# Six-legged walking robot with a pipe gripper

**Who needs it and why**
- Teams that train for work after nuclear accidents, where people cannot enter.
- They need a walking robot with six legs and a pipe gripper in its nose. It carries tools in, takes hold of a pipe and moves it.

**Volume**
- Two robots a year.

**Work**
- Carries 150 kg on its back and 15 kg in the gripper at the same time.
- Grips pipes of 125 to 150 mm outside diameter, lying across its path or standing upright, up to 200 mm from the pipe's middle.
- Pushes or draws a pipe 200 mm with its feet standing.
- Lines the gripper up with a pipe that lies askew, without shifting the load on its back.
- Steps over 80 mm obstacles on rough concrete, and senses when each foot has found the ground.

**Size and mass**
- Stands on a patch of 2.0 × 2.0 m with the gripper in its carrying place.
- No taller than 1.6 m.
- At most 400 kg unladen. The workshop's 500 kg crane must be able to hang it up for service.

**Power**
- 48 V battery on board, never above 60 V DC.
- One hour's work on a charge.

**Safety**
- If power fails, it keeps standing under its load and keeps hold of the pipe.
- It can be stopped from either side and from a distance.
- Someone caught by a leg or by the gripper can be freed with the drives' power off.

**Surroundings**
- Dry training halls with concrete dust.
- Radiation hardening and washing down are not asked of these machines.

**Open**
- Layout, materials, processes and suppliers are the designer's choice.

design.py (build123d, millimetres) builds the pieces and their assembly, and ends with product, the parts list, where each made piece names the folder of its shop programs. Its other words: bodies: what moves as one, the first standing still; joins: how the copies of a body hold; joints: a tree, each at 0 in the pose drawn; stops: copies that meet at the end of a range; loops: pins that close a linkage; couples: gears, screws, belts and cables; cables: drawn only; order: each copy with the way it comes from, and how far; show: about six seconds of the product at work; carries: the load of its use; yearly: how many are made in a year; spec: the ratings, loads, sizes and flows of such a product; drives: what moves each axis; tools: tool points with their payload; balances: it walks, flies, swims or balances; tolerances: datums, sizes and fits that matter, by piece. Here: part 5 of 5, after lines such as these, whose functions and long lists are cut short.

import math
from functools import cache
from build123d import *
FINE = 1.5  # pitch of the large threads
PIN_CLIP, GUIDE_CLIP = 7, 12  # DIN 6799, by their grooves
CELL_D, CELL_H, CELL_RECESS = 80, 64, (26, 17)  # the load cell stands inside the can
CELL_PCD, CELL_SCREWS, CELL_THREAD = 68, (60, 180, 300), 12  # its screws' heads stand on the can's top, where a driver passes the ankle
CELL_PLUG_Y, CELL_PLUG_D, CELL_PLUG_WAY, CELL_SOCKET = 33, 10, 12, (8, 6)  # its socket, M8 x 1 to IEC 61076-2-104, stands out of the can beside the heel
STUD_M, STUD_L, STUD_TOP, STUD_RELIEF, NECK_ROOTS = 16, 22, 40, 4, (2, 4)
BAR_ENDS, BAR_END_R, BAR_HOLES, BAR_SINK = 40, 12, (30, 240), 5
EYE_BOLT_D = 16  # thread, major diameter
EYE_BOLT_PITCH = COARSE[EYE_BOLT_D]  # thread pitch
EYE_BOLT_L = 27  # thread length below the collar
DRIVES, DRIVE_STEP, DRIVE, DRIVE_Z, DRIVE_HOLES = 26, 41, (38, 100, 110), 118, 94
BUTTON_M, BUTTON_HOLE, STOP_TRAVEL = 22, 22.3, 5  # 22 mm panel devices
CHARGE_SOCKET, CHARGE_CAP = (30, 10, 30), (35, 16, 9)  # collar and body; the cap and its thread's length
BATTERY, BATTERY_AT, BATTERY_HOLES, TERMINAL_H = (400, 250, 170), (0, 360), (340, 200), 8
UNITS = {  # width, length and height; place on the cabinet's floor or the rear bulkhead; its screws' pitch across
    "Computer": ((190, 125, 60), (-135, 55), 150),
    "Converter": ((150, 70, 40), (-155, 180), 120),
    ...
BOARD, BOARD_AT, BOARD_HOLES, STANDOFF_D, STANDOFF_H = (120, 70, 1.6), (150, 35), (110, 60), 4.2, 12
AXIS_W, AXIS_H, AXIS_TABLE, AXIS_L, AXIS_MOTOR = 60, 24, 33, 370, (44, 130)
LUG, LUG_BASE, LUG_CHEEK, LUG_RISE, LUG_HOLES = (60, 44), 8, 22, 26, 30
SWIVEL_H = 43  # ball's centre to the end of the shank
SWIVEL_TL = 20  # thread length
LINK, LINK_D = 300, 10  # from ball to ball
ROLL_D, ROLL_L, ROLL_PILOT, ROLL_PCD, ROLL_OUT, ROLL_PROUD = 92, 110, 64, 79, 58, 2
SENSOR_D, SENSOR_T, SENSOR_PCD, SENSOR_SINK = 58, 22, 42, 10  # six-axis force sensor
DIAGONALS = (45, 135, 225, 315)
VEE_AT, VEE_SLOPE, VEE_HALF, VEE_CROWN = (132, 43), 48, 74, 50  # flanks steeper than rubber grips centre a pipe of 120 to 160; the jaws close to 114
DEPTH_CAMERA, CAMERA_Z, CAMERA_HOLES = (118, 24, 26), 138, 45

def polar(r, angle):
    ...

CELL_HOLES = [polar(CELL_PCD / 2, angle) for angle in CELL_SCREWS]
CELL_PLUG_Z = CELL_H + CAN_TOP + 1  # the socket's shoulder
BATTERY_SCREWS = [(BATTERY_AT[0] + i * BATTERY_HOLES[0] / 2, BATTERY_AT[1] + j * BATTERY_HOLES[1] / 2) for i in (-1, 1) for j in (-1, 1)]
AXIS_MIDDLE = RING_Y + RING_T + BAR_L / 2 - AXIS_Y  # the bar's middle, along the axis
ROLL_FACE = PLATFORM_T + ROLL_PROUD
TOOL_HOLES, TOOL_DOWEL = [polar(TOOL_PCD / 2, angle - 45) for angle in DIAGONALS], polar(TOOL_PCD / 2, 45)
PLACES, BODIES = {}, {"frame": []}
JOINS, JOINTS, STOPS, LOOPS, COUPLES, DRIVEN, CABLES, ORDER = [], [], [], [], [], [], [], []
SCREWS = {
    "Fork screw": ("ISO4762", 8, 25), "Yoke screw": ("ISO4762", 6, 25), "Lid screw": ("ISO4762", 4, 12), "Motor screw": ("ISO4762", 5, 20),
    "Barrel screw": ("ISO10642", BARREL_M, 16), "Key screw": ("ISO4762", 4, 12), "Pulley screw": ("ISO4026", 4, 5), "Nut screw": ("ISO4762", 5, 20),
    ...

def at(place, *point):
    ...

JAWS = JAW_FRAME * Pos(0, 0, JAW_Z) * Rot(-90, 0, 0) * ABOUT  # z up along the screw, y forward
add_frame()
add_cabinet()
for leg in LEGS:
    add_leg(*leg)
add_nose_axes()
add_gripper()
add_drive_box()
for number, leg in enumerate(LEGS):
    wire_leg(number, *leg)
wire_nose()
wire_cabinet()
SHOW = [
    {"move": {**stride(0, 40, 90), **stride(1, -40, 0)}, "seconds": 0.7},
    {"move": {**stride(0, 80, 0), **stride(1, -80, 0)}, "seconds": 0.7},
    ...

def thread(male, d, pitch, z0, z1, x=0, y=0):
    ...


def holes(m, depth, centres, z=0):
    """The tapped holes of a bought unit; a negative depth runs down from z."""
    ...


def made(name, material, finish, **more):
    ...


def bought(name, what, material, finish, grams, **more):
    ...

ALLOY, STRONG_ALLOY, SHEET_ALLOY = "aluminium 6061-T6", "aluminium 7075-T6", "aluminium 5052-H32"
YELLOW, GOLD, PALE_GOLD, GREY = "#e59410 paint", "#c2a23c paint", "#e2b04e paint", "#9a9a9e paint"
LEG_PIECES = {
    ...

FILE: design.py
    **bought("Foot sensor", "three-axis load cell 10 kN, 300 N m, flange with three M6 and two dowel holes, with amplifier, 24 V, and M8 socket", "aluminium", "#26262a paint", 760,
             threads=[*holes(STUD_M, STUD_L + 3, [(0, 0)]), *holes(6, -CELL_THREAD, CELL_HOLES, CELL_H), thread(True, CELL_SOCKET[0], 1, CELL_PLUG_Z, CELL_PLUG_Z + CELL_SOCKET[1], y=CELL_PLUG_Y)]),
    **bought("Foot plug", "moulded circular cable plug M8 A, 4 poles, straight, 30 V 3 A", "PA6", "black plastic", 6, threads=[thread(False, CELL_SOCKET[0], 1, 0, CELL_SOCKET[1])]),
    **bought("Heel dowel", "hardened dowel pin 4 m6 x 40, steel, ISO 8734", "steel", "bright steel", 3.9),
    **bought("Neck dowel", "hardened dowel pin 4 m6 x 32, steel, ISO 8734", "steel", "bright steel", 3.1),
    "Lock nut": {"bought": "ISO4035 M12x1"},
    "Pin clip": {"bought": f"DIN6799 {PIN_CLIP}"},
    "Magnet": {"bought": "MAGNET 6x3"},
}

NOSE_AXIS = "electric linear axis, ball screw 10 x 5, stroke 240, with servo motor 48 V 150 W, brake, multi-turn absolute BiSS encoder and two limit switches"
ROLL_DRIVE = "rotary servo actuator 48 V 100 W, strain wave 100 to 1, 40 N m, flange ISO 9409-1-40-4-M6, with brake and multi-turn absolute BiSS encoder"
JAW_MOTOR = "flat servo gear motor 48 V 100 W, planetary 10 to 1, 2.4 N m, 300 rpm, 60 mm flange, shaft 10 with cross hole, with brake and multi-turn absolute BiSS encoder"
JAW_BALL_BEARING = "angular contact ball bearing 7003 B, sealed, 17 x 35 x 10"
LEAD_SCREW = "lead screw Tr16 x 4, right and left hand, with flanged bronze nuts; journal 17 k5, collar, keyway and hexagon sockets machined by its supplier"
LINK_EYE = "female rod end M10, right-hand, bore 10, 14 kN"
STOP_BUTTON = "latching mushroom stop button, 22 mm, 24 V, two break contacts"
BATTERY_SWITCH = "battery master switch 58 V 300 A, on and off, flange mounted"
RELEASE_SELECTOR = "rotary step switch 22 mm, 1 pole, 12 detented positions, 24 V 5 A"
PANEL_THREAD = [thread(True, BUTTON_M, FINE, 0, -13)]


def pair(pitch):
    return [(-pitch / 2, 0), (pitch / 2, 0)]


def unit(name, what, finish, grams):
    return bought(name, what, "aluminium", finish, grams, threads=holes(4, 9, pair(UNITS[name][2])))


BODY_PIECES = {
    **made("Ring", ALLOY, YELLOW),
    **made("Axis bar", ALLOY, YELLOW),
    **made("Wing rib", ALLOY, YELLOW),
    **made("Name plate", SHEET_ALLOY, "aluminium"),
    **made("Deck", ALLOY, YELLOW),
    **made("Front bulkhead", ALLOY, YELLOW),
    **made("Rear bulkhead", ALLOY, YELLOW),
    **made("Box lid", SHEET_ALLOY, YELLOW),
    **made("Box side", SHEET_ALLOY, "aluminium"),
    **made("Cabinet", SHEET_ALLOY, "aluminium"),
    **made("Cabinet end", SHEET_ALLOY, "aluminium"),
    **made("Battery door", SHEET_ALLOY, "aluminium"),
    **made("Battery rail", ALLOY, "aluminium"),
    **made("Cabinet cover", SHEET_ALLOY, "aluminium"),
    **made("Brake board", "FR4", "green plastic"),
    **made("Slider lug", ALLOY, "#26262a paint"),
    **made("Link rod", "stainless steel 303", "stainless steel"),
    **made("Platform", ALLOY, GREY),
    **made("Ball block", ALLOY, GREY),
    **made("Camera mast", SHEET_ALLOY, "aluminium"),
    **made("Cable arm", ALLOY, GREY),
    **made("Drum flange", ALLOY, GREY),
    **made("Drum", ALLOY, PALE_GOLD),
    **made("Jaw frame", ALLOY, GOLD),
    **made("Bearing cap", ALLOY, GOLD),
    **made("Guide rod", "hardened shaft steel", "ground steel"),
    **made("Carriage", ALLOY, "#3a3a3e paint"),
    **made("Claw", ALLOY, "#e6e4e8 paint"),
    **made("Claw pad", "rubber NBR", "light grey rubber"),
    **bought("Servo drive", "servo drive 48 V, 60 V at most, 10 A, 30 A peak, EtherCAT, feedback input for resolver or BiSS encoder, cell-backed turn counter, two limit inputs, brake output with a diode-coupled 24 V release input, safe torque off", "aluminium", "#303034 paint", 380, threads=holes(4, -9, [(y, x) for x, y in pair(DRIVE_HOLES)])),
    **bought("Fan", "axial fan 120 x 120 x 25, 24 V 4 W, 135 m3/h", "PBT", "black plastic", 150),  # frame and rotor in one piece
    **bought("Stop button", STOP_BUTTON, "PA6", "black plastic", 35, threads=PANEL_THREAD),
    **bought("Stop head", STOP_BUTTON, "PA6", "red plastic", 16),
    **bought("Main switch", BATTERY_SWITCH, "PC", "black plastic", 170),
    **bought("Switch knob", BATTERY_SWITCH, "PC", "red plastic", 15),
    **bought("Start button", "push button 22 mm, 1 NO, 24 V", "PA6", "green plastic", 30, threads=PANEL_THREAD),  # in one piece
    **bought("Release button", "hold-to-run push button 22 mm with guard ring, 1 NO, 24 V 2 A", "PA6", "white plastic", 30, threads=PANEL_THREAD),  # in one piece
    **bought("Release selector", RELEASE_SELECTOR, "PA6", "black plastic", 55, threads=PANEL_THREAD),
    **bought("Selector knob", RELEASE_SELECTOR, "PA6", "black plastic", 6),
    **bought("Pendant socket", "circular panel socket 22 mm, 4 poles, 24 V", "zinc", "black paint", 45, threads=PANEL_THREAD),
    **bought("Stop pendant", "hand-held stop with mushroom button, two break contacts, 24 V, on rubber feet", "PC", "#6e6a76 plastic", 230),
    **bought("Charging socket", "circular panel socket 22 mm, 2 touch-proof poles of 60 V 40 A and 4 pilot poles", "zinc", "chrome", 50,
             threads=[*PANEL_THREAD, thread(True, CHARGE_SOCKET[0], FINE, 0, CHARGE_SOCKET[1])]),
    **bought("Charge cap", "screw cap for that socket, bridging its pilot poles in pairs", "PA6", "black plastic", 12, threads=[thread(False, CHARGE_SOCKET[0], FINE, 0, -CHARGE_CAP[2])]),  # without its pins
    **bought("Radio", "wireless LAN client and radio stop receiver with antenna, 24 V, hole mounted", "PC", "light grey plastic", 160, threads=PANEL_THREAD),
    **bought("Panel nut", "fixing ring M22 x 1.5", "PA6", "grey plastic", 2, threads=[thread(False, BUTTON_M, FINE, 0, 6)]),
    **bought("Grommet", "cable grommet for a 50 mm hole", "rubber EPDM", "black rubber", 8),
    **bought("Deck grommet", "cable grommet for a 56 mm hole in a 12 mm wall", "rubber EPDM", "black rubber", 18),
    **bought("Platform grommet", "cable grommet for a 28 mm hole in a 12 mm wall", "rubber EPDM", "black rubber", 8),
    **bought("Battery", "lithium battery pack 48 V 50 Ah, 13 cells in series, 54.6 V full, 200 A, 300 A for 10 s, with protection board, thermistor, keyed plugs and two handles", "steel", "#20304a paint", 21000, threads=holes(6, 12, [(x - BATTERY_AT[0], y - BATTERY_AT[1]) for x, y in BATTERY_SCREWS])),
    **unit("Computer", "fanless real-time computer, 24 V 30 W, EtherCAT master", "#303034 paint", 1500),
    **unit("Converter", "DC converter 48 V to 24 V, 500 W", "aluminium", 650),
    **unit("Inertial unit", "inertial measurement unit, 24 V 1 W", "#d0581c paint", 55),
    **unit("Safety relay", "two-channel safety relay with feedback loop, 24 V", "#e8c81c plastic", 300),
    **unit("Contactor", "DC contactor 58 V 300 A with precharge and mirror contact, coil 24 V", "black plastic", 420),
    **unit("Main fuse", "fuse holder with fuse 58 V 250 A", "black plastic", 130),
    **unit("Branch fuses", "fuse block 58 V, two separate ways: 15 A for the converter, 30 A for charging", "black plastic", 60),
    **unit("Charge diode", "ideal diode module 60 V 40 A, 2 milliohm, finned", "aluminium", 170),
    **unit("Brake contactors", "two safety contactors on one base, 24 V 20 A DC inductive, force-guided mirror contacts, coils 24 V with varistors", "grey plastic", 380),
    **unit("Drive fuses", "fuse block 58 V 300 A with minus bar: 26 ways of 20 A, one of 30 A", "black plastic", 620),
    **unit("Braking resistor", "braking resistor with chopper and thermal cut-out, on at 57 V, off at 56 V, 2 ohm, 200 W", "aluminium", 260),
    **bought("Lifting eye", "eye bolt DIN580 M16, 700 kg, steel C15E, zinc-plated", "forged steel C15E", "zinc steel", 273, threads=[thread(True, EYE_BOLT_D, EYE_BOLT_PITCH, 0, -EYE_BOLT_L)]),
    **bought("Linear axis", NOSE_AXIS, "steel", "blackened steel", 1900, threads=holes(5, 6, [(x, AXIS_MIDDLE + y) for x, _ in pair(BAR_HOLES[0]) for y, _ in pair(BAR_HOLES[1])])),
    **bought("Axis motor", NOSE_AXIS, "aluminium", GREY, 620),
    **bought("Slider", NOSE_AXIS, "steel", "grey steel", 340, threads=holes(5, -10, [(y, x) for x, y in pair(LUG_HOLES)], AXIS_TABLE)),
    **bought("Link end", LINK_EYE, "zinc steel", "zinc steel", 55, threads=holes(LINK_D, SWIVEL_TL, [(0, 0)], -SWIVEL_H)),
    **bought("Link ball", LINK_EYE, "bearing steel", "chrome", 17),
    **bought("Ball spacer", "high-misalignment rod end spacer 10 to 8, 14 x 8, hardened", "stainless steel", "stainless steel", 6),
    **bought("Depth camera", "depth camera, USB, 5 V 3 W", "aluminium", "aluminium", 110, threads=holes(4, 8, pair(CAMERA_HOLES))),
    **bought("Work lamp", "LED spot lamp 24 V 3 W", "aluminium", "aluminium", 40, threads=holes(4, 8, [(0, 0)])),
    **bought("Stereo camera", "stereo depth camera, 60 mm base, 0.2 to 3 m, USB, 5 V 3 W", "aluminium", "black paint", 75),
    **bought("Cable clip", "nylon P-clip 18 mm, 12 wide, M5, black", "PA6", "black plastic", 1.8),
    **bought("Roll drive", ROLL_DRIVE, "aluminium", GREY, 1700, threads=holes(5, -11, [polar(ROLL_PCD / 2, angle) for angle in DIAGONALS])),
    **bought("Roll output", ROLL_DRIVE, "steel", "bright steel", 450, threads=holes(6, -11, TOOL_HOLES, ROLL_FACE)),
    **bought("Force sensor", "six-axis force and torque sensor, 58 mm, for flange ISO 9409-1-40-4-M6, IP68, 24 V", "stainless steel", "stainless steel", 340, threads=holes(5, -12, [polar(SENSOR_PCD / 2, angle) for angle in DIAGONALS], SENSOR_T)),
    **bought("Jaw motor", JAW_MOTOR, "aluminium", "#2c2c2e paint", 1050),
    **bought("Jaw motor shaft", JAW_MOTOR, "steel", "bright steel", 27),
    **bought("Bevel pinion", "straight bevel gear, module 1.5, 16 teeth, for 2 to 1, hardened, bore 10, cross hole 3", "steel C45", "blackened steel", 31),
    **bought("Bevel wheel", "straight bevel gear, module 1.5, 32 teeth, for 2 to 1, hardened, bore 17, keyway", "steel C45", "blackened steel", 80),
    **bought("Pinion pin", "slotted spring pin ISO 8752 3 x 20, heavy duty, 6.32 kN", "spring steel", "blackened steel", 0.7),
    **bought("Jaw shim", "shim ring 17 x 24 x 0.5, steel, DIN 988", "steel", "bright steel", 0.9),
    **bought("Jaw inner ring", JAW_BALL_BEARING, "bearing steel", "bright steel", 20),
    **bought("Jaw outer ring", JAW_BALL_BEARING, "bearing steel", "bright steel", 20),
    **bought("Lead screw", LEAD_SCREW, "steel C45", "bright steel", 450),
    **bought("Jaw key", "parallel key DIN6885 A 5 x 5 x 10", "steel C45", "bright steel", 2),
    **bought("Jaw nut", LEAD_SCREW, "bronze", "bronze", 240),
    **bought("Guide bush", "graphite-plugged bronze bush ISO 4379, 16 x 22 s6 x 40", "bronze", "bronze", 55),
    "Clip": {"bought": f"DIN6799 {GUIDE_CLIP}"},
    **bought("Claw dowel", "hardened dowel pin 6 m6 x 24, steel, ISO 8734", "steel", "bright steel", 5.3),
    **bought("Tool dowel", "hardened dowel pin 6 m6 x 16, steel, ISO 8734", "steel", "bright steel", 3.6),
    **bought("Sensor dowel", "hardened dowel pin 4 m6 x 12, steel, ISO 8734", "steel", "bright steel", 1.2),
    "Jam nut": {"bought": f"ISO4035 M{LINK_D}"},
    "Eye nut": {"bought": f"ISO4032 M{EYE_BOLT_D}"},
    "Clip nut": {"bought": "ISO4032 M5"},
    "Standoff": {"bought": f"STANDOFF M3x{STANDOFF_H}"},
}

SCREW_PIECES = {name: {"bought": f"{standard} M{m}x{length}"} for name, (standard, m, length) in SCREWS.items()}
SCREW_PIECES["Ring screw"]["finish"] = YELLOW  # their heads are painted over
SCREW_PIECES["Keeper screw"]["finish"] = "stainless steel"

product = {
    "name": "Six-legged walking robot with a pipe gripper",
    "yearly": 2,
    "pieces": {**BODY_PIECES, **LEG_PIECES, **SCREW_PIECES},
    "bodies": BODIES,
    "joins": JOINS,
    "joints": JOINTS,  # a slide's range is its whole stroke; the legs and the nose reach its ends only with their other slides moving too
    "stops": STOPS,
    "loops": LOOPS,
    "couples": COUPLES,
    "drives": DRIVEN,
    "tools": [{"on": "Claw-1", "at": at(JAWS, 0, VEE_AT[0], 0), "payload_kg": 15}],
    "carries": [{"on": ["Deck-1", "Deck-2"], "newtons": 1470}],  # 150 kg on its back
    "balances": True,
    "cables": CABLES,
    "order": ORDER,
    "show": SHOW,
    "tolerances": {"together": [["Carriage", "Claw"]]},
    "spec": {"grams": 285000, "volts": 48},
}
